**Background**

Firms that repair earthmoving machines need a hand pump to refill a diesel engine's fuel lines and drive out the air after a filter change or an empty tank. While the engine runs, the pump's branch of the line must be shut. The product is a panel-mounted hand fuel priming pump that also serves as the branch's shut-off valve.

**Goals**

- Deliver at least 6 mL a stroke, and reach 0.25 MPa with a push of 60 N or less.
- Draw from a tank 1 m below the pump.
- Open or shut by hand in about two seconds, without tools. With the line at rest this takes at most 70 N of push and 1 N m of twist.
- When shut, hold 0.48 MPa from the supply side without a drip, and stay shut under 10 g of vibration.
- Last 20,000 strokes.
- Let a mechanic clean the valves with common hand tools while the pump stays mounted.

**Constraints**

- Fits a 16.2 mm hole in steel panels or boxed console walls, 1 to 45 mm thick overall.
- Takes two male 1/8-27 NPT fittings.
- When shut, reaches at most 65 mm in front of the panel's front face and 130 mm behind it. The handle fits within a 50 mm circle.
- Mass at most 300 g.
- Survives 250 N of push or pull, 3 N m of twist and 150 N sideways on the handle, wherever the handle stands.
- Diesel to EN 590, -15 to 100 °C, dust and rain.
- 10,000 a year at a works cost of at most 15 euros.
- We make fuel and hydraulic fittings. The works has presses, moulding, machining, casting, forging, grinding, welding and surface treatment, and regular suppliers of bar, tube, wire, seals, fasteners and bearings.

The designer's answer:

### What the hand and the hole settle

The 16.2 mm hole sets the barrel at 16 mm outside. A fine M16 x 0.75 thread costs little wall. The bore then follows from stroke volume, depth and wall.

Three loads govern strength:

- **250 N on the handle.** Against a blocked outlet this makes 250 / 127 mm² = 2 MPa in the barrel.
- **150 N sideways with the handle pulled out.** The load then stands 87 mm outside the rod's guide, a moment of 13 N m.
- **3 N m of twist**, which the lock's stops must take.

| Choice | Option | Result |
|---|---|---|
| Bore | 10 mm | 6 mL needs 76 mm of stroke, which puts the pump 135 mm behind the panel: too deep |
| | 14 mm | leaves 0.5 mm of wall under the thread |
| | **12.7 mm** | 1.2 mm of wall; 55 mm of stroke gives 7.0 mL; a standard O-ring fits |
| Shut-off | separate cock in the line | second body, second control, more fittings to pay for |
| | cone fixed to the piston | lifts off its seat when the lock drops back 0.4 mm |
| | **sprung pin in the piston** | stays seated through that movement and through length tolerances |
| Lock | screw-down plunger | two turns at 1 mm pitch to load the seat by 2 mm: slow |
| | **quarter-turn bayonet** | push and turn |
| Head | drilled block | about 160 g; the pump reaches about 350 g |
| | **forging with bosses** | about 66 g |
| Valves | under the port fittings | the lines must come off for cleaning |
| | **behind side screws** | a screwdriver opens them |

### One plunger pumps, locks and shuts

The plunger is one brass turning: a 9.94 mm rod, a stop collar and a 12.64 mm piston. Two O-rings sit in 9.8 mm grooves, squeezed 19% before stretch. Fluorocarbon rubber suits hot diesel that contains some biodiesel; nitrile would harden sooner at 100 °C.

A 2.5 mm pin crosses the rod. It enters the face nut through two notches, turns a quarter turn in tracks behind a lip, and drops into seats 0.4 mm deep. The cross hole that cuts these seats also lets the pin be pressed in at assembly.

Two springs hold the pin in its seats. With a shear modulus of 70 GPa:

- Lock spring: 4.1 N/mm x 3.8 mm = 16 N.
- Sealing spring: 2.05 N/mm x 7.5 mm = 15 N.

The moving pieces weigh about 0.11 kg, so 10 g shakes them with 11 N against these 31 N. The seats' flanks stand at 40 degrees, so a twist lifts the pin out. That takes 33 N x tan 40° x 6 mm = 0.17 N m before friction.

### Closing the line between the two valves

The sealing pin's 60 degree cone bears on the edge of the 2 mm central hole. This hole is on the inlet's side only, so the last fuel in the barrel can still leave by the outlet's off-centre drilling. At 0.48 MPa the fuel lifts the cone with 0.48 x 3.14 = 1.5 N, against 15 N.

### A head made only of straight drillings

Fuel runs from the upper port through a slanted drilling to the inlet ball, then by the central hole to the barrel. It leaves by the outlet ball and the lower port. Every passage starts from a port, the socket or a screw hole, so none needs a plug. With a push that takes one second, 7 mL/s through 2 mm runs at 2.2 m/s.

Each 3.5 mm ball has a light spring: 0.028 N/mm x 1.56 mm = 0.044 N, which opens at about 9 kPa. The screw's stem stops the ball after 0.75 mm of lift.

### Pieces and processes for 10,000 a year

| Piece | Material | Process and what it asks |
|---|---|---|
| Head | brass CW617N | hot forged, then machined; ports along the die's pull, drafted bosses, stock on machined faces |
| Barrel | brass C360 | 16 x 2 mm tube, reamed, threaded, honed last; lead-in for the rings |
| Plunger | brass C360 | turned; piston, grooves and pocket in one chucking |
| Face nut | aluminium 6061-T6 | hexagon bar, turned, milled, drilled, anodised; round-ended slots |
| Jam nut | brass C360 | hexagon bar, turned |
| Knob | phenolic | compression moulded round its insert; draft, no undercuts |
| Insert, retainer, valve screws | brass C360 | turned from bar |
| Sealing pin | stainless 303 | turned; cone and shank in one chucking |
| Spring washer | stainless 304 | stamped in one stroke |
| Springs | stainless 301 wire | coiled, ends closed |

The 15 euro aim decides for the forging, since a block turns most of its brass into chips. It also decides for drawn tube and catalogue parts: balls, O-rings, an ISO 8742 grooved pin and DIN 7603 fibre rings.

### Building it, and getting it through the panel

1. Coin each ball's seat with a light blow, then fit springs, fibre rings and valve screws.
2. Screw the barrel into the head with sealant and run on the jam nut.
3. Load sealing spring and pin into the piston, press in the retainer and fit the O-rings.
4. Slide the face nut over the rod and press the stop pin in through its side. Add washer and lock spring, then screw on the knob with thread locker.
5. Oil the rings, insert the plunger and tighten the face nut to 10 N m, over three times the hand's 3 N m.

Neither the face nut nor the head passes a 16.2 mm hole. The fitter therefore takes out face nut and plunger together, brings the barrel through from behind and puts them back. The barrel's 13.5 mm lead-in protects the rings each time.

### Verdict on each target

| Target | Verdict |
|---|---|
| 6 mL a stroke | met: 7.0 mL, or 6.2 mL when the stop pin misses its notches and lands on the lip, 5.75 mm short of the end |
| 0.25 MPa at 60 N | to be tested over most of the stroke: 32 N plus an estimated 14 to 20 N of ring friction; missed in the last 3.2 mm, where the two springs add 20 to 40 N (6.5 mL is out by then). This stays open: the buyer must say whether 60 N holds there too; if so, the springs must be weaker |
| 1 m of lift | to be tested dry; it needs about 17 kPa, and roughly 1 mL of dead space against 7 mL swept allows far more |
| Two seconds to work | to be tested |
| 70 N push, 1 N m twist | to be tested: 34 N of springs plus friction, about 54 N; twist estimated at 0.65 N m dry |
| Holds 0.48 MPa | to be tested for leaks on each pump; the cone has 15 N against 1.5 N |
| 10 g | holds by force; to be tested |
| 20,000 strokes | to be tested |
| Cleaning while mounted | met: two slotted screws |
| Hole, wall, fittings | met: a 16 mm barrel, two 1/8-27 NPT ports, and the jam nut clamps from the face nut up to 54 mm |
| 65 / 130 / 50 mm | met: 55, 114 and 43.5 mm |
| 300 g | met: about 256 g |
| 250 N, 3 N m | 250 N met by calculation: the pull stop bears at 23 MPa, against roughly 240 MPa yield for 6061-T6; when locked the stop pin bends at about 100 MPa, against at least 200 MPa for 303 stainless; and a push's 2 MPa puts about 11 MPa in the barrel's wall. 3 N m to be tested: the stop pin bends at about 290 MPa beside the rod (222 N at each end x 2 mm / 1.53 mm³), so the supplier must confirm a higher yield for the cold-drawn pin, and a twist to the left also tries to unscrew the knob, which thread locker must prevent |
| 150 N sideways | met by calculation: about 140 MPa in the plunger's 9 mm waist, pulled out, and 95 MPa in the barrel at the panel, against roughly 300 MPa yield for half-hard brass |
| -15 to 100 °C, fuel | to be tested at -15 °C, where common fluorocarbon rings are close to stiffening; the materials are chosen for diesel at 100 °C |
| Dust and rain | to be tested; see below |
| 15 euros | not shown: pieces, assembly and leak test must be costed before release |

Weak spots that stay open:

- **Open face nut.** Air behind the piston breathes through the notches and cross hole, and the rod has no wiper, so dust can reach the barrel. A boot over the rod, notches and cross hole must keep it out; none is in the model yet.
- **Locking against pressure.** A live line at 0.48 MPa adds 61 N to the push, and drives the handle out with the same force when unlocked. The buyer must say whether the supply is always off by then; if not, the handle needs a restraint.
- **Narrow bearing ring.** The face nut bears on the panel with only 43 mm². A panel softer than steel needs a washer.
- **Finding the notches.** After pumping, the user turns the knob until the pin drops in. The two-second test must include this.

design.py (build123d, millimetres) builds the pieces and their assembly, and ends with product, the parts list, where each made piece names the folder of its shop programs. Its other words: bodies: what moves as one, the first standing still; joins: how the copies of a body hold; joints: a tree, each at 0 in the pose drawn; after: joints that move first; holds_by: the pair that keeps a setting, or hand, or load; stops: copies that meet at the end of a range; followers: pushed along until they touch; springs: their two ends; order: each copy with the way it comes from, and how far; show: about six seconds of the product at work; stands: false if it is held, hung or bolted down; mounted: what a wall, door or bench holds; part_of: the larger machine; yearly: how many are made in a year; spec: the ratings, loads, sizes and flows of such a product; turn: leaves its place by turning.

FILE: design.py
"""Hand fuel priming pump with a quarter-turn shut-off lock, drawn locked."""
from math import asin, cos, degrees, pi, radians, sin, sqrt, tan

from build123d import *


# Barrel: M16 x 0.75 at both ends, for a 16.2 mm panel hole; its threads in head and face nut are stronger than the tube
BARREL_D, BARREL_PITCH, BARREL_CORE = 16, 0.75, 15.25
BARREL_L, LONG_THREAD, SHORT_THREAD, BARREL_CHAMFER = 105, 70, 16, 0.5
BORE, LEAD_IN_D, LEAD_IN_L = 12.7, 13.5, 1.5
SPIGOT_D, SPIGOT_L = 15, 4  # bottoms in the head, past the tap's lead

# Face nut and jam nut; the face nut is tightened home to 10 N m, three times what a hand puts on the knob
NUT_AF, NUT_L, NUT_TURN = 18, 20, 21
NOTCH_W, NOTCH_REACH, CROSS_D, CROSS_AT = 3, 8.3, 3.5, 4.5
GUIDE_D, CUP_D, CUP_L, DETENT = 10, 14.5, 1, 0.4  # the lip that guides the rod and seats the stop pin
TRACK_D, TRACK_W, TRACK_END_D = 15.6, 4, 6  # two bayonet tracks, each from a notch to the cross hole
TRACK_FROM, TRACK_TO = 20, 75  # the centres of a track's round ends, in degrees from its notch
RECESS_D, RECESS_END, NUT_RELIEF_D, NUT_RELIEF_L = 13.5, 9, 16.2, 2  # the shoulder on the barrel's end
JAM_AF = 20
JAM_L, JAM_AT, JAM_TURN, JAM_MOUTH = 4.5, 25.5, 19, 17

# Knob
HUB_D, HUB_L, HUB_ROUND, HUB_GAP = 18.5, 16, 1, 8
FLANGE_D, FLANGE_T, CAP_D, CAP_L, DOME, CAP_ROUND = 43.5, 1.5, 38, 7, 2.5, 0.6
RIBS, RIB_D, RIB_REACH, RIB_L, RIB_ROUND = 12, 7.4, 21.3, 6, 0.8
KNOB_DRAFT, KNOB_TURN = 1, 22
HOLLOW_D, HOLLOW_L, HOLLOW_ROUND = 31, 4, 1  # cored back
INSERT_D, INSERT_L, INSERT_NECK_D, INSERT_NECK = 11, 16, 10, (6, 8)  # knurled
INSERT_RIM_D, INSERT_RIM_L = 11.5, 1.5  # the insert's collar, which centres the lock spring
STUD_D, STUD_PITCH, STUD_L, STUD_RELIEF_D, STUD_RELIEF_L = 8, 1, 11, 6.6, 2  # M8 x 1
INSERT_TAP_L, INSERT_HOLE_L, SHOULDER_EDGE = 14.5, 16, 0.1

# Plunger
ROD_D, STROKE, OVERTRAVEL = 9.94, 55, 1.5
PISTON_D, NOSE_LAND, WAIST_D = 12.64, 15, 9
STOP_D, STOP_L = 12.4, 5  # the collar that ends the pull; it runs clear of the bore
RING_ID, RING_CORD, GROOVE_D, GROOVE_W, GROOVES = 9.25, 1.78, 9.8, 2.5, (4.5, 10.5)  # AS568-012
GROOVE_EDGE, PIN_MOUTH = 0.2, 3  # broken edges
POCKET_D, POCKET_L, SEAT_D, SEAT_L = 6.3, 34, 6.5, 7  # for the sealing spring and the retainer
PIN_D, PIN_L = 2.5, 14  # stop pin ISO 8742, driven into a drilled hole
WASHER_D, WASHER_HOLE, WASHER_T = 14.2, 10.2, 0.8
RETAINER_L, RETAINER_HOLE, RETAINER_GRIP = 6, 4, 0.02  # knurled and pressed in
NEEDLE_D, NEEDLE_TIP_D, NEEDLE_ANGLE, NEEDLE_GIVE = 3.8, 1.2, 60, 2  # sealing pin; it floats to find its seat
COLLAR_D, COLLAR_L, TAIL_D, TAIL_L = 6, 2, 3.9, 3
EDGE = 0.3

# Head: origin in the socket's mouth, X along the barrel
SOCKET_D, SOCKET_TAPER, BOSS_ROOT_D, BLEND, MOUTH_D = 20.4, 3.5, 19.2, 4, 17
INLET_AT, INLET_H, INLET_BOSS_D = 19, 15.5, 16.2
OUTLET_AT, OUTLET_H, OUTLET_BOSS_D = 22.5, 18, 15.2
SOCKET_ROUND, BOSS_ROUND = 3, 1.5
CHEEK_W, CHEEK_H, CHEEK_FROM, LEDGE = 20, 18, 2, 1.5  # the socket's full upper flanks, which end in a ledge under the axis
PAD_D, PAD_AT, PAD_L, PAD_FLARE = 9.4, 10.3, 4, 2  # under the inlet valve's screw
FAR_PAD_W, FAR_PAD_H, FAR_PAD_AT, FAR_PAD_L, FAR_PAD_BLEND = 11, 18, 13.5, 9, 2  # under the outlet valve's screw, as forged
STOCK, END_DRAFT = 1, 5  # on the forging
SOCKET_L, SOCKET_TAP_L = 12, 10.8
NEEDLE_MOUTH = 2.3  # a 90 degree chamfer; the sealing pin bears on the edge between it and the reamed hole

# Ports: 1/8-27 NPT to ASME B1.20.1, taper 1 in 16, major and minor diameter at the face; a fitting enters about 7.5
PORT_D, PORT_CORE, PORT_PITCH, PORT_TAPER = 10.2, 8.88, 0.941, 1 / 16
PORT_THREAD_L, PORT_L, PORT_MOUTH = 8.5, 10, 11

# Check valves: each ball sits past its chamber's exit, and each feed meets the throat well behind the seat
INLET_VALVE_AT, SPOT_D, SPOT_AT = 17.5, 8, 9.5  # SPOT_AT: from the exit to the spot face
OUTLET_DROP, OUTLET_EXIT = 4.5, 2.5  # the outlet valve lies on the far side, under the axis
CHAMBER_D, CHAMBER_TAP_L, CONE_D, BALL_D, BALL_PAST = 4.5, 8, 3.6, 3.5, 2
PASSAGE_D, OVERRUN, INLET_FEED, FEED_SLANT, OUTLET_FEED = 2, 0.5, 6.5, 30, 3

# Valve screws, M5 x 0.5, seated dry on DIN 7603 A 5 x 7.5 fibre rings at 0.8 N m
SCREW_HEAD_D, SCREW_HEAD_L, SCREW_ROUND, SLOT_W, SLOT_L, SLOT_TURN = 7, 2.5, 0.4, 1.2, 1.3, -54
SCREW_D, SCREW_PITCH, SCREW_L, SCREW_RELIEF_D = 5, 0.5, 7, 4.3
SCREW_NECK_L, SCREW_RELIEF_END = 0.6, 1.5  # the neck centres the ring
STEM_D, STEM_L, SEAL_D, SEAL_HOLE, SEAL_T = 2, 3, 7.4, 5.2, 1

# Places along the pump, from the face nut's face
AXIS_H = FLANGE_D / 2
HEAD_AT = RECESS_END + BARREL_L - SOCKET_L
FLOOR_AT = HEAD_AT + SOCKET_L
NOSE_AT = FLOOR_AT - OVERTRAVEL
LIP_END = CROSS_AT - CROSS_D / 2 + DETENT
TRACK_END = LIP_END + TRACK_W
PIN_AT = CROSS_AT - (CROSS_D - PIN_D) / 2
PULL = STROKE - OVERTRAVEL
ROD_AT = INSERT_RIM_L - HUB_GAP
PLUNGER_L = NOSE_AT - ROD_AT
ROD_L = TRACK_END + PULL - ROD_AT
WASHER_GIVE = PIN_AT - PIN_D / 2 - CUP_L
COLLAR_AT = NOSE_AT - RETAINER_L - NEEDLE_GIVE - COLLAR_L
NEEDLE_SLOPE = tan(radians(NEEDLE_ANGLE / 2))
NEEDLE_L = FLOOR_AT + (NEEDLE_MOUTH - PASSAGE_D) / 2 + (PASSAGE_D - NEEDLE_TIP_D) / 2 / NEEDLE_SLOPE - COLLAR_AT
NEEDLE_CONE = (NEEDLE_D - NEEDLE_TIP_D) / 2 / NEEDLE_SLOPE

# Springs: wire, outside diameter, active coils, free length
LOCK_SPRING = 1.2, 14.2, 2, 12
SEALING_SPRING = 0.8, 5.8, 14, 31.5
VALVE_SPRING = 0.15, 2.5, 12, 5.7

# Depths in a valve, under its spot face
BALL_DEPTH = SPOT_AT + BALL_PAST
CHAMBER_L = BALL_DEPTH + BALL_D / sqrt(2) - CONE_D / 2
SCREW_TIP = SCREW_L - SEAL_T
BALL_LIFT = BALL_DEPTH - BALL_D / 2 - SCREW_TIP - STEM_L
VALVE_SPRING_END = BALL_DEPTH - sqrt(BALL_D**2 - (VALVE_SPRING[1] - 2 * VALVE_SPRING[0]) ** 2) / 2

LOCK_SPRING_L = HUB_GAP + CUP_L - WASHER_T
SEALING_SPRING_L = COLLAR_AT - (NOSE_AT - POCKET_L)
VALVE_SPRING_L = VALVE_SPRING_END - SCREW_TIP

# The head's machined faces, each looking outward
SOCKET_FACE = Plane((0, 0, 0), x_dir=(0, -1, 0), z_dir=(-1, 0, 0))
INLET_FACE = Plane((INLET_AT, 0, INLET_H), x_dir=(1, 0, 0), z_dir=(0, 0, 1))
OUTLET_FACE = Plane((OUTLET_AT, 0, -OUTLET_H), x_dir=(1, 0, 0), z_dir=(0, 0, -1))
INLET_VALVE = Plane((INLET_VALVE_AT, -SPOT_AT, 0), x_dir=(1, 0, 0), z_dir=(0, -1, 0))
OUTLET_VALVE = Plane((OUTLET_AT, OUTLET_EXIT + SPOT_AT, -OUTLET_DROP), x_dir=(1, 0, 0), z_dir=(0, 1, 0))

# The inlet's feed is drilled aslant through the port's mouth
FEED_L = (INLET_H - PORT_L) / cos(radians(FEED_SLANT)) + PASSAGE_D
FEED_FACE = Plane(Pos(INLET_VALVE_AT, INLET_FEED, 0) * Rot(FEED_SLANT, 0, 0)).offset(FEED_L)

# Fuel passages in the order of the flow: face, place on it, depth
PASSAGES = [
    (FEED_FACE, 0, 0, FEED_L + OVERRUN),
    (INLET_VALVE, 0, 0, SPOT_AT + INLET_FEED + OVERRUN),
    (SOCKET_FACE, 0, 0, INLET_VALVE_AT),
    (SOCKET_FACE, OUTLET_FEED, -OUTLET_DROP, OUTLET_AT + OVERRUN),
    (OUTLET_VALVE, 0, 0, SPOT_AT + OUTLET_EXIT + OUTLET_FEED + OVERRUN),
    (OUTLET_FACE, 0, -OUTLET_EXIT, OUTLET_H - OUTLET_DROP),
]

UP = (Align.CENTER, Align.CENTER, Align.MIN)
DOWN = (Align.CENTER, Align.CENTER, Align.MAX)


def half_section(*corners):
    """The sketch of a round piece, from corners (diameter, z)."""
    with BuildSketch(Plane.XZ) as section:
        Polygon(*[(d / 2, z) for d, z in corners], align=None)
    return section.sketch


def rims(part, d, *heights):
    """The circular edges of diameter d at these heights."""
    circles = part.edges().filter_by(GeomType.CIRCLE)
    return [e for e in circles if abs(2 * e.radius - d) < 0.01 and any(abs(e.arc_center.Z - z) < 0.01 for z in heights)]


def drilling(d, depth):
    """What a 118 degree drill takes out, down from z = 0."""
    with BuildPart() as hole:
        revolve(half_section((0, 0), (0, -depth - d / 2 / tan(radians(59))), (d, -depth), (d, 0)), Axis.Z)
    return hole.part


def nut_outline(af, length):
    """A hexagon nut's turned outline: 30 degree chamfers from the flats to over the corners."""
    over = af / cos(radians(30)) + 0.4
    rise = (over - af + 0.2) / 2 * tan(radians(30))
    return [(af - 0.2, 0), (over, rise), (over, length - rise), (af - 0.2, length)]


def make_knob():
    """z = 0 is the hub's end; the mould parts at the flange's back."""
    lean, front, floor = tan(radians(KNOB_DRAFT)), HUB_L + FLANGE_T, HUB_L + HOLLOW_L
    with BuildPart() as rib:
        with Locations((RIB_REACH - RIB_D / 2, 0, front)):
            Cone(RIB_D / 2, RIB_D / 2 - lean * RIB_L, RIB_L, align=UP)
        fillet(rib.edges().sort_by(Axis.Z)[-1], RIB_ROUND)
    with BuildPart() as knob:
        with BuildSketch(Plane.XZ) as section:
            with BuildLine():
                cap = CAP_D / 2 - lean * CAP_L
                outline = Polyline((0, 0), (HUB_D / 2, 0), (HUB_D / 2 + lean * HUB_L, HUB_L), (FLANGE_D / 2, HUB_L),
                                   (FLANGE_D / 2 - lean * FLANGE_T, front), (CAP_D / 2, front), (cap, front + CAP_L))
                dome = RadiusArc(outline @ 1, (0, front + CAP_L + DOME), -(cap**2 + DOME**2) / (2 * DOME))
                Line(dome @ 1, (0, 0))
            make_face()
            for z, radius in ((0, HUB_ROUND), (front, EDGE), (front + CAP_L, CAP_ROUND)):
                fillet(section.vertices().filter_by_position(Axis.Y, z - 0.01, z + 0.01).sort_by(Axis.X)[-1], radius)
        revolve(axis=Axis.Z)
        with PolarLocations(0, RIBS):
            add(rib.part)
        with BuildSketch(Plane.XZ) as hollow:
            Polygon((HUB_D / 2 + lean * HUB_L, HUB_L), (HOLLOW_D / 2, HUB_L), (HOLLOW_D / 2 - lean * HOLLOW_L, floor),
                    (HUB_D / 2 + lean * floor, floor), align=None)
            fillet(hollow.vertices().group_by(Axis.Y)[-1], HOLLOW_ROUND)
        revolve(axis=Axis.Z, mode=Mode.SUBTRACT)
        revolve(half_section(*insert_outline()), Axis.Z, mode=Mode.SUBTRACT)
    return knob.part


def insert_outline():
    low, high = INSERT_NECK
    return [(0, -INSERT_RIM_L), (INSERT_RIM_D - 2 * EDGE, -INSERT_RIM_L), (INSERT_RIM_D, EDGE - INSERT_RIM_L),
            (INSERT_RIM_D, 0), (INSERT_D, 0), (INSERT_D, low), (INSERT_NECK_D, low), (INSERT_NECK_D, high),
            (INSERT_D, high), (INSERT_D, INSERT_L - EDGE), (INSERT_D - 2 * EDGE, INSERT_L), (0, INSERT_L)]


def make_knob_insert():
    with BuildPart() as insert:
        revolve(half_section(*insert_outline()), Axis.Z)
        with Locations((0, 0, -INSERT_RIM_L)):
            Hole(STUD_D / 2, INSERT_TAP_L)
            Hole((STUD_D - STUD_PITCH) / 2, INSERT_HOLE_L)
        chamfer(rims(insert, STUD_D, -INSERT_RIM_L), SHOULDER_EDGE)
    return insert.part


def make_plunger():
    """z = 0 is the shoulder under the knob."""
    rear, nose = ROD_L + STOP_L, PLUNGER_L - NOSE_LAND
    with BuildPart() as plunger:
        revolve(half_section(
            (0, -STUD_L), (STUD_D, -STUD_L), (STUD_D, -STUD_RELIEF_L), (STUD_RELIEF_D, -STUD_RELIEF_L), (STUD_RELIEF_D, 0),
            (ROD_D, 0), (ROD_D, ROD_L), (STOP_D, ROD_L), (STOP_D, rear), (WAIST_D, rear + (STOP_D - WAIST_D) / 2),
            (WAIST_D, nose - (PISTON_D - WAIST_D) / 2), (PISTON_D, nose), (PISTON_D, PLUNGER_L), (0, PLUNGER_L)), Axis.Z)
        with Locations(*[(0, 0, PLUNGER_L - at) for at in GROOVES]):
            Cylinder(PISTON_D, GROOVE_W, mode=Mode.SUBTRACT)
            Cylinder(GROOVE_D / 2, GROOVE_W)
        with Locations((0, 0, PLUNGER_L)):
            Cylinder(POCKET_D / 2, POCKET_L, align=DOWN, mode=Mode.SUBTRACT)
            Cylinder(SEAT_D / 2, SEAT_L, align=DOWN, mode=Mode.SUBTRACT)
        chamfer(rims(plunger, STUD_D, -STUD_L), 0.7 * STUD_PITCH)
        chamfer(rims(plunger, ROD_D, 0), SHOULDER_EDGE)
        chamfer(rims(plunger, PISTON_D, PLUNGER_L) + rims(plunger, SEAT_D, PLUNGER_L), EDGE)
        chamfer(rims(plunger, PISTON_D, *[PLUNGER_L - at + side * GROOVE_W / 2 for at in GROOVES for side in (-1, 1)]), GROOVE_EDGE)
        with Locations(*[Plane.XZ.offset(side * ROD_D / 2) * Pos(0, PIN_AT - ROD_AT) * Rot(0, 90 - side * 90, 0) for side in (-1, 1)]):
            CounterSinkHole(PIN_D / 2, PIN_MOUTH / 2, ROD_D / 2, 90)
    return plunger.part


def make_face_nut():
    """The notches lie along X, at two corners. The cross hole along Y seats the stop pin in the lip and ends its turn."""
    relief = RECESS_END + NUT_RELIEF_L
    with BuildPart() as nut:
        with BuildSketch():
            RegularPolygon(NUT_AF / 2, 6, major_radius=False)
        extrude(amount=NUT_L)
        revolve(half_section(
            *nut_outline(NUT_AF, NUT_L), (BARREL_D, NUT_L), (BARREL_D, relief), (NUT_RELIEF_D, relief), (NUT_RELIEF_D, RECESS_END),
            (RECESS_D, RECESS_END), (RECESS_D, TRACK_END), (GUIDE_D, TRACK_END), (GUIDE_D, CUP_L), (CUP_D, CUP_L),
            (CUP_D, 0)), Axis.Z, mode=Mode.INTERSECT)
        chamfer(rims(nut, GUIDE_D, TRACK_END) + rims(nut, CUP_D, 0), EDGE)
        with BuildSketch(Plane.XY.offset(LIP_END)):
            for notch in (0, 180):
                with BuildLine(mode=Mode.PRIVATE) as path:
                    CenterArc((0, 0), (TRACK_D - TRACK_END_D) / 2, notch + TRACK_FROM, TRACK_TO - TRACK_FROM)
                SlotArc(path.edge(), TRACK_END_D)
        extrude(amount=TRACK_W, mode=Mode.SUBTRACT)
        with BuildSketch():
            SlotOverall(2 * NOTCH_REACH, NOTCH_W)
        extrude(amount=TRACK_END, mode=Mode.SUBTRACT)
        with Locations(Plane.XZ * Pos(0, CROSS_AT)):
            Hole(CROSS_D / 2)
    return nut.part


def make_jam_nut():
    sink = (JAM_MOUTH - BARREL_D) / 2
    with BuildPart() as nut:
        with BuildSketch():
            RegularPolygon(JAM_AF / 2, 6, major_radius=False)
        extrude(amount=JAM_L)
        revolve(half_section(*nut_outline(JAM_AF, JAM_L), (JAM_MOUTH, JAM_L), (BARREL_D, JAM_L - sink),
                             (BARREL_D, sink), (JAM_MOUTH, 0)), Axis.Z, mode=Mode.INTERSECT)
    return nut.part


def make_barrel():
    """z = 0 is the end in the face nut, with the lead-in for the O-rings."""
    shoulder = BARREL_L - SPIGOT_L
    with BuildPart() as barrel:
        revolve(half_section(
            (LEAD_IN_D, 0), (BARREL_D, 0), (BARREL_D, shoulder - BARREL_CHAMFER), (SPIGOT_D, shoulder),
            (SPIGOT_D, BARREL_L), (BORE, BARREL_L), (BORE, LEAD_IN_L)), Axis.Z)
        chamfer(rims(barrel, BARREL_D, 0), BARREL_CHAMFER)
    return barrel.part


def valve_pad(x, y, width, height, length, side):
    """A flared pad whose face stands at y on the parting and leans back toward the die on that side."""
    face = Plane((x, y, 0), x_dir=(1, 0, 0), z_dir=(0, y, side * abs(y) * tan(radians(END_DRAFT))))
    with BuildPart() as pad:
        for depth, flare in ((0, 0), (length, PAD_FLARE)):
            with BuildSketch(face.offset(-depth)):
                Ellipse(width / 2 + flare, height / 2 + flare)
        loft()
    return pad.part


def head_forging():
    """The head as forged, parted at z = 0, with stock on the faces of socket, ports and far pad."""
    with BuildPart() as cheeks:
        with BuildSketch(Plane.YZ.offset(CHEEK_FROM)):
            Ellipse(CHEEK_W / 2, CHEEK_H / 2)
            with Locations((0, -LEDGE)):
                Polygon((0, -CHEEK_W / 2), (CHEEK_W, CHEEK_W / 2), (-CHEEK_W, CHEEK_W / 2), align=None, mode=Mode.INTERSECT)
        extrude(amount=INLET_AT - CHEEK_FROM)
    halves = []
    for face, high, top_d in ((INLET_FACE, INLET_H, INLET_BOSS_D), (OUTLET_FACE, OUTLET_H, OUTLET_BOSS_D)):
        parting, at, end, side = face.offset(-high), face.origin.X, high + STOCK, face.z_dir.Z
        flare = (BOSS_ROOT_D - top_d) / high * end
        with BuildPart() as half:
            with BuildSketch() as socket:
                Polygon((-STOCK - SOCKET_D / 2 * tan(radians(END_DRAFT)), 0), (at, 0),
                        (at, SOCKET_D / 2 - (at + STOCK) * tan(radians(SOCKET_TAPER))), (-STOCK, SOCKET_D / 2), align=None)
                fillet(socket.vertices().sort_by(Axis.Y)[-1], SOCKET_ROUND)
            revolve(axis=Axis.X)
            with Locations(parting):
                Cone((BOSS_ROOT_D + flare) / 2, (BOSS_ROOT_D - flare) / 2, 2 * end)
            fillet(half.edges(Select.NEW), BLEND)
            fillet(half.edges().sort_by(Axis(parting.origin, parting.z_dir))[-1], BOSS_ROUND)
            if face is OUTLET_FACE:
                add(valve_pad(OUTLET_AT, FAR_PAD_AT, FAR_PAD_W, FAR_PAD_H, FAR_PAD_L, side))
                fillet(half.edges(Select.NEW), FAR_PAD_BLEND)
            add(valve_pad(INLET_VALVE_AT, -PAD_AT, PAD_D, PAD_D, PAD_L, side))
            add(cheeks.part.split(Plane((INLET_VALVE_AT, 0, 0), z_dir=(1, 0, side * tan(radians(END_DRAFT)))), Keep.BOTTOM))
            split(bisect_by=parting)
        halves.append(half.part)
    return (halves[0] + halves[1]).fix()

def make_head():
    """Inlet port > slanted feed > inlet ball > needle seat > barrel > off-centre drilling > outlet ball > outlet port."""
    port = half_section((0, 0), (PORT_MOUTH, 0), (PORT_D, (PORT_D - PORT_MOUTH) / 2), (PORT_D - PORT_TAPER * PORT_THREAD_L, -PORT_THREAD_L),
                        (PORT_CORE - PORT_TAPER * PORT_THREAD_L, -PORT_THREAD_L), (PORT_CORE - PORT_TAPER * PORT_L, -PORT_L), (0, -PORT_L))
    with BuildPart() as head:
        add(head_forging())
        for face in (SOCKET_FACE, INLET_FACE, OUTLET_FACE, OUTLET_VALVE):
            split(bisect_by=face, keep=Keep.BOTTOM)
        with Locations(SOCKET_FACE):
            CounterSinkHole(BARREL_D / 2, MOUTH_D / 2, SOCKET_TAP_L, 90)
            Hole(BARREL_CORE / 2, SOCKET_L)
        for face in (INLET_FACE, OUTLET_FACE):
            revolve(face * port, Axis(face.origin, face.z_dir), mode=Mode.SUBTRACT)
        with Locations(INLET_VALVE):
            Cylinder(SPOT_D / 2, SPOT_AT, align=UP, mode=Mode.SUBTRACT)
        with Locations(INLET_VALVE, OUTLET_VALVE):
            Hole(SCREW_D / 2, CHAMBER_TAP_L)
            Hole(CHAMBER_D / 2, CHAMBER_L)
            with Locations((0, 0, -CHAMBER_L)):
                Cone(0, CONE_D / 2, CONE_D / 2, align=DOWN, mode=Mode.SUBTRACT)
        with Locations(SOCKET_FACE.offset(-SOCKET_L)):
            Cone(0, NEEDLE_MOUTH / 2, NEEDLE_MOUTH / 2, align=DOWN, mode=Mode.SUBTRACT)
        for face, x, y, depth in PASSAGES:
            with Locations(face * Pos(x, y)):
                add(drilling(PASSAGE_D, depth), mode=Mode.SUBTRACT)
    return head.part


def make_valve_screw():
    """z = 0 is the face that bears on the sealing ring; the stem carries the valve spring and ends the ball's lift."""
    tip = -SCREW_L - STEM_L
    with BuildPart() as screw:
        revolve(half_section(
            (0, tip), (STEM_D, tip), (STEM_D, -SCREW_L), (SCREW_D, -SCREW_L), (SCREW_D, -SCREW_RELIEF_END),
            (SCREW_RELIEF_D, -SCREW_RELIEF_END), (SCREW_RELIEF_D, -SCREW_NECK_L), (SCREW_D, -SCREW_NECK_L), (SCREW_D, 0),
            (SCREW_HEAD_D, 0), (SCREW_HEAD_D, SCREW_HEAD_L), (0, SCREW_HEAD_L)), Axis.Z)
        fillet(rims(screw, SCREW_HEAD_D, SCREW_HEAD_L), SCREW_ROUND)
        chamfer(rims(screw, SCREW_D, -SCREW_L), 0.7 * SCREW_PITCH)
        chamfer(rims(screw, STEM_D, tip), EDGE)
        with Locations((0, 0, SCREW_HEAD_L)):
            Box(2 * SCREW_HEAD_D, SLOT_W, SLOT_L, align=DOWN, mode=Mode.SUBTRACT)
    return screw.part


def make_sealing_pin():
    """z = 0 is the collar's back, where the spring bears."""
    with BuildPart() as pin:
        revolve(half_section(
            (0, -TAIL_L), (TAIL_D, -TAIL_L), (TAIL_D, 0), (COLLAR_D, 0), (COLLAR_D, COLLAR_L), (NEEDLE_D, COLLAR_L),
            (NEEDLE_D, NEEDLE_L - NEEDLE_CONE), (NEEDLE_TIP_D, NEEDLE_L), (0, NEEDLE_L)), Axis.Z)
        chamfer(rims(pin, TAIL_D, -TAIL_L), EDGE)
    return pin.part


def make_pin_retainer():
    d = SEAT_D + RETAINER_GRIP
    with BuildPart() as retainer:
        revolve(half_section((RETAINER_HOLE, 0), (d - EDGE, 0), (d, 2 * EDGE), (d, RETAINER_L), (RETAINER_HOLE, RETAINER_L)), Axis.Z)
        chamfer(rims(retainer, RETAINER_HOLE, 0), EDGE)
    return retainer.part


def ring(d, hole, length):
    with BuildPart() as part:
        with BuildSketch():
            Circle(d / 2)
            Circle(hole / 2, mode=Mode.SUBTRACT)
        extrude(amount=length)
    return part.part


def coil(spring, length):
    wire, d = spring[:2]
    return ring(d, d - 2 * wire, length)


def make_spring_washer():
    return ring(WASHER_D, WASHER_HOLE, WASHER_T)


def make_lock_spring():
    return coil(LOCK_SPRING, LOCK_SPRING_L)


def make_sealing_spring():
    return coil(SEALING_SPRING, SEALING_SPRING_L)


def make_valve_spring():
    return coil(VALVE_SPRING, VALVE_SPRING_L)


def make_sealing_ring():
    return ring(SEAL_D, SEAL_HOLE, SEAL_T)


def make_o_ring():
    """As stretched into its groove."""
    with BuildPart() as o_ring:
        Torus((GROOVE_D + RING_CORD) / 2, RING_CORD / 2)
    return o_ring.part


def make_check_ball():
    with BuildPart() as ball:
        Sphere(BALL_D / 2)
    return ball.part


def make_stop_pin():
    with BuildPart() as pin:
        Cylinder(PIN_D / 2, PIN_L, align=UP)
        chamfer(pin.edges().filter_by(GeomType.CIRCLE), PIN_D / 10)
    return pin.part


def along(x, turn=0):
    """A place on the pump's axis, with the piece's Z toward the head."""
    return Pos(x, 0, AXIS_H) * Rot(0, 90, 0) * Rot(0, 0, turn)


HEAD = Pos(HEAD_AT, 0, AXIS_H)
KNOB = along(-HUB_GAP, KNOB_TURN) * Rot(180, 0, 0)
VALVES = [HEAD * face.location for face in (INLET_VALVE, OUTLET_VALVE)]

if __name__ == "__main__":
    assembly = Compound(children=[
        HEAD * make_head(),  # Head-1
        along(RECESS_END) * make_barrel(),  # Barrel-1
        along(JAM_AT, JAM_TURN) * make_jam_nut(),  # Jam nut-1
        along(0, NUT_TURN) * make_face_nut(),  # Face nut-1
        along(ROD_AT, NUT_TURN) * make_plunger(),  # Plunger-1
        KNOB * make_knob(),  # Knob-1
        KNOB * make_knob_insert(),  # Knob insert-1
        along(PIN_AT, NUT_TURN) * Rot(90, 0, 0) * Pos(0, 0, -PIN_L / 2) * make_stop_pin(),  # Stop pin-1
        along(-HUB_GAP) * make_lock_spring(),  # Lock spring-1
        along(CUP_L - WASHER_T) * make_spring_washer(),  # Spring washer-1
        *[along(NOSE_AT - at) * make_o_ring() for at in GROOVES],  # O-ring
        along(NOSE_AT - POCKET_L) * make_sealing_spring(),  # Sealing spring-1
        along(COLLAR_AT) * make_sealing_pin(),  # Sealing pin-1
        along(NOSE_AT - RETAINER_L) * make_pin_retainer(),  # Pin retainer-1
        *[valve * Pos(0, 0, -BALL_DEPTH) * make_check_ball() for valve in VALVES],  # Check ball
        *[valve * Pos(0, 0, -VALVE_SPRING_END) * make_valve_spring() for valve in VALVES],  # Valve spring
        *[valve * make_sealing_ring() for valve in VALVES],  # Sealing ring
        *[valve * Pos(0, 0, SEAL_T) * Rot(0, 0, SLOT_TURN) * make_valve_screw() for valve in VALVES],  # Valve screw
    ])


def on_axis(x):
    return [x, 0, AXIS_H]


def in_valve(k, depth):
    return list((VALVES[k] * Pos(0, 0, -depth)).position)


def thread(male, d, pitch, start, end, face=Plane.XY):
    ends = [list(face.from_local_coords((0, 0, z))) for z in (start, end)]
    return {"male": male, "d": d, "pitch": pitch, "from": ends[0], "to": ends[1]}


def made(name, material, finish, *threads):
    piece = {"folder": name.lower().replace(" ", "_"), "material": material, "finish": finish}
    return {name: piece | ({"threads": list(threads)} if threads else {})}


TO_HEAD, TO_KNOB, NEAR, FAR = [1, 0, 0], [-1, 0, 0], [0, -1, 0], [0, 1, 0]
LIFT = CROSS_AT - PIN_AT  # the stop pin rides out of its seats, to the middle of the cross hole
TURN_RANGE = [-degrees(asin((CROSS_D - PIN_D) / PIN_L)), 90 + degrees(asin((NOTCH_W - PIN_D) / PIN_L))]
JAM_RANGE = [(x - JAM_AT) / BARREL_PITCH * 360 for x in (NUT_L, RECESS_END + LONG_THREAD - JAM_L)]
RATED_BAR, FULL_HAND = 4.8, 250  # the supply that it shuts off; a hand's full push or pull in newtons

product = {
    "name": "Hand fuel priming pump with shut-off lock",
    "yearly": 10000,
    "pieces": {
        **made("Head", "brass CW617N", "brass", thread(False, BARREL_D, BARREL_PITCH, 0, -SOCKET_TAP_L, SOCKET_FACE),
               *[thread(False, PORT_D, PORT_PITCH, 0, -PORT_THREAD_L, face) for face in (INLET_FACE, OUTLET_FACE)],
               *[thread(False, SCREW_D, SCREW_PITCH, 0, -CHAMBER_TAP_L, face) for face in (INLET_VALVE, OUTLET_VALVE)]),
        **made("Barrel", "brass C360", "brass", thread(True, BARREL_D, BARREL_PITCH, 0, LONG_THREAD),
               thread(True, BARREL_D, BARREL_PITCH, BARREL_L - SHORT_THREAD, BARREL_L - SPIGOT_L)),
        **made("Jam nut", "brass C360", "brass", thread(False, BARREL_D, BARREL_PITCH, 0, JAM_L)),
        **made("Face nut", "aluminium 6061-T6", "aluminium", thread(False, BARREL_D, BARREL_PITCH, RECESS_END + NUT_RELIEF_L, NUT_L)),
        **made("Plunger", "brass C360", "brass", thread(True, STUD_D, STUD_PITCH, -STUD_L, -STUD_RELIEF_L)),
        **made("Knob", "bakelite", "black plastic"),
        **made("Knob insert", "brass C360", "brass", thread(False, STUD_D, STUD_PITCH, -INSERT_RIM_L, INSERT_TAP_L - INSERT_RIM_L)),
        **made("Lock spring", "stainless spring steel 301", "stainless steel"),
        **made("Spring washer", "stainless steel 304", "stainless steel"),
        **made("Sealing spring", "stainless spring steel 301", "stainless steel"),
        **made("Sealing pin", "stainless steel 303", "stainless steel"),
        **made("Pin retainer", "brass C360", "brass"),
        **made("Valve spring", "stainless spring steel 301", "stainless steel"),
        **made("Valve screw", "brass C360", "brass", thread(True, SCREW_D, SCREW_PITCH, -SCREW_L, -SCREW_RELIEF_END)),
        "Stop pin": {"bought": f"centre grooved pin ISO 8742 {PIN_D}x{PIN_L} A1", "material": "stainless steel 303",
                     "finish": "stainless steel"},  # cold drawn; the three raised grooves that grip the rod are left off
        "Check ball": {"bought": f"BALL {BALL_D}", "material": "stainless steel 316"},
        "O-ring": {"bought": f"ORING {RING_ID}x{RING_CORD}", "material": "rubber FKM"},
        "Sealing ring": {"bought": "fibre sealing ring DIN 7603 A 5 x 7.5", "material": "vulcanised fibre", "finish": "#4a2a1a plastic"},
    },
    "bodies": {
        "frame": ["Head-1", "Barrel-1", "Face nut-1"],
        "jam nut": ["Jam nut-1"],
        "plunger": ["Plunger-1", "Knob-1", "Knob insert-1", "Stop pin-1", "O-ring-1", "O-ring-2", "Pin retainer-1",
                    "Lock spring-1", "Sealing spring-1"],
        "washer": ["Spring washer-1"],
        "needle": ["Sealing pin-1"],
        "inlet ball": ["Check ball-1"],
        "outlet ball": ["Check ball-2"],
    },
    "joins": [
        ["Knob-1", "Knob insert-1", "overmould"], ["Stop pin-1", "Plunger-1", "press"], ["Pin retainer-1", "Plunger-1", "press"],
        ["Barrel-1", "Head-1", "glue"], ["Plunger-1", "Knob insert-1", "glue"],
    ],
    "joints": [
        # A quarter turn to the left unlocks it, from stop to stop; pulled out, the knob turns without end
        {"name": "pump", "type": "turn-slide", "on": "frame", "moves": "plunger", "at": on_axis(0), "axis": TO_KNOB,
         "range": {"slide": [-OVERTRAVEL, PULL], "turn": TURN_RANGE}, "after": {"pump.slide": -LIFT, "pump.turn": 90},
         "holds_by": ["Stop pin-1", "Face nut-1"]},
        # The jam nut runs from the face nut to the thread's run-out, and is set against the panel, which is no piece of the pump
        {"name": "clamp", "type": "screw", "on": "frame", "moves": "jam nut", "at": on_axis(JAM_AT), "axis": TO_HEAD, "pitch": BARREL_PITCH,
         "range": JAM_RANGE},
        # Washer, sealing pin and balls are also free to spin
        {"name": "washer", "type": "slide", "on": "plunger", "moves": "washer", "at": on_axis(CUP_L), "axis": TO_HEAD,
         "range": [-OVERTRAVEL, WASHER_GIVE]},
        {"name": "needle", "type": "slide", "on": "plunger", "moves": "needle", "at": on_axis(NOSE_AT), "axis": TO_HEAD,
         "range": [-OVERTRAVEL, NEEDLE_GIVE]},
        {"name": "inlet", "type": "slide", "on": "frame", "moves": "inlet ball", "at": in_valve(0, BALL_DEPTH), "axis": NEAR,
         "range": [0, BALL_LIFT], "holds_by": "load"},
        {"name": "outlet", "type": "slide", "on": "frame", "moves": "outlet ball", "at": in_valve(1, BALL_DEPTH), "axis": FAR,
         "range": [0, BALL_LIFT], "holds_by": "load"},
    ],
    "stops": [
        {"joint": "pump.slide", "at": PULL, "between": ["Plunger-1", "Face nut-1"]},
        {"joint": "pump.slide", "at": -OVERTRAVEL, "between": ["Plunger-1", "Head-1"]},
        *[{"joint": "pump.turn", "at": end, "between": ["Stop pin-1", "Face nut-1"]} for end in TURN_RANGE],
        {"joint": "clamp", "at": JAM_RANGE[0], "between": ["Jam nut-1", "Face nut-1"]},
        {"joint": "washer", "at": WASHER_GIVE, "between": ["Spring washer-1", "Stop pin-1"]},
        {"joint": "needle", "at": NEEDLE_GIVE, "between": ["Sealing pin-1", "Pin retainer-1"]},
        {"joint": "inlet", "at": 0, "between": ["Check ball-1", "Head-1"]},
        {"joint": "inlet", "at": BALL_LIFT, "between": ["Check ball-1", "Valve screw-1"]},
        {"joint": "outlet", "at": 0, "between": ["Check ball-2", "Head-1"]},
        {"joint": "outlet", "at": BALL_LIFT, "between": ["Check ball-2", "Valve screw-2"]},
    ],
    "followers": [
        {"joint": "washer", "between": ["Spring washer-1", "Face nut-1"], "toward": 1},
        {"joint": "needle", "between": ["Sealing pin-1", "Head-1"], "toward": 1},
    ],
    "springs": [
        {"copy": "Lock spring-1", "from": ["plunger", on_axis(-HUB_GAP)], "to": ["washer", on_axis(CUP_L - WASHER_T)]},
        {"copy": "Sealing spring-1", "from": ["plunger", on_axis(NOSE_AT - POCKET_L)], "to": ["needle", on_axis(COLLAR_AT)]},
        *[{"copy": f"Valve spring-{k + 1}", "from": [ball, in_valve(k, VALVE_SPRING_END)],
           "to": ["frame", in_valve(k, SCREW_TIP)]} for k, ball in enumerate(("inlet ball", "outlet ball"))],
    ],
    "order": [
        {"put": ["Head-1"]},
        # A light blow on each ball coins its seat before the screw goes in; a dab of grease keeps the spring on the stem
        *[step for k, side, back in ((1, NEAR, FAR), (2, FAR, NEAR)) for step in (
            {"group": f"plug {k}", "steps": [{"put": [f"Valve screw-{k}"]}, {"put": [f"Sealing ring-{k}"], "from": back, "travel": 15},
                                             {"put": [f"Valve spring-{k}"], "from": back, "travel": 10}]},
            {"put": [f"Check ball-{k}"], "from": side, "travel": 20},
            {"put": [f"@plug {k}"], "from": side, "travel": 20})],
        {"put": ["Barrel-1"], "from": TO_KNOB, "travel": 20},
        {"put": ["Jam nut-1"], "from": TO_KNOB, "travel": 30},
        # The knob is moulded round its insert, not pushed on
        {"group": "knob", "steps": [{"put": ["Knob insert-1"]}, {"put": ["Knob-1"], "from": TO_KNOB, "travel": 20}]},
        {"group": "plunger", "steps": [
            {"put": ["Plunger-1"]},
            {"put": ["Sealing spring-1"], "from": TO_HEAD, "travel": 40},
            {"put": ["Sealing pin-1"], "from": TO_HEAD, "travel": 20},
            {"put": ["Pin retainer-1"], "from": TO_HEAD, "travel": 15},
            {"put": ["O-ring-2"], "from": TO_HEAD, "travel": 20},
            {"put": ["O-ring-1"], "from": TO_HEAD, "travel": 20},
            {"put": ["Face nut-1"], "from": TO_KNOB, "travel": 40},
            {"put": ["Stop pin-1"], "from": [0, -cos(radians(NUT_TURN)), -sin(radians(NUT_TURN))], "travel": 20},
            {"put": ["Spring washer-1"], "from": TO_KNOB, "travel": 25},
            {"put": ["Lock spring-1"], "from": TO_KNOB, "travel": 25},
            {"put": ["@knob"], "from": TO_KNOB, "travel": 20}]},
        {"put": ["@plunger"], "from": TO_KNOB, "travel": 115},
    ],
    "show": [
        {"move": {"pump.slide": -LIFT}, "seconds": 0.4},
        {"move": {"pump.turn": 90}, "seconds": 0.7},
        {"move": {"pump.slide": NEEDLE_GIVE}, "seconds": 0.2},
        {"move": {"pump.slide": 5, "inlet": BALL_LIFT}, "seconds": 0.2},
        {"move": {"pump.slide": PULL}, "seconds": 1.3},
        {"move": {"inlet": 0}, "seconds": 0.2},
        {"move": {"pump.slide": PULL - 3, "outlet": BALL_LIFT}, "seconds": 0.2},
        {"move": {"pump.slide": -LIFT}, "seconds": 1.4},
        {"move": {"outlet": 0}, "seconds": 0.2},
        {"move": {"pump.turn": 0}, "seconds": 0.7},
        {"move": {"pump.slide": 0}, "seconds": 0.4},
    ],
    "stands": False,
    "mounted": ["Barrel-1"],  # the panel is clamped on the barrel between face nut and jam nut
    "part_of": "diesel engine fuel system",
    "spec": {
        "mates": [["Head-1", "1/8 NPT"], ["Barrel-1", "M16x0.75"]],
        "loads": [{"joint": "pump.slide", "newtons": FULL_HAND}, {"joint": "pump.turn", "newton_metres": 3},
                  {"in": "Barrel-1", "bar": 10 * FULL_HAND / (pi * BORE**2 / 4)},
                  {"on": "Knob-1", "newtons": 150, "way": [0, 0, -1]}],
        "flows": [{"of": "diesel", "bar": RATED_BAR, "bore": PASSAGE_D,
                   "in": list((HEAD * INLET_FACE.offset(-2).location).position),
                   "out": list((HEAD * OUTLET_FACE.offset(-2).location).position),
                   "open": {"pump.turn": 90, "pump.slide": PULL / 2, "inlet": BALL_LIFT, "outlet": BALL_LIFT},
                   "shut": {"pump.turn": 0, "pump.slide": 0, "inlet": BALL_LIFT, "outlet": BALL_LIFT}}],
    },
}
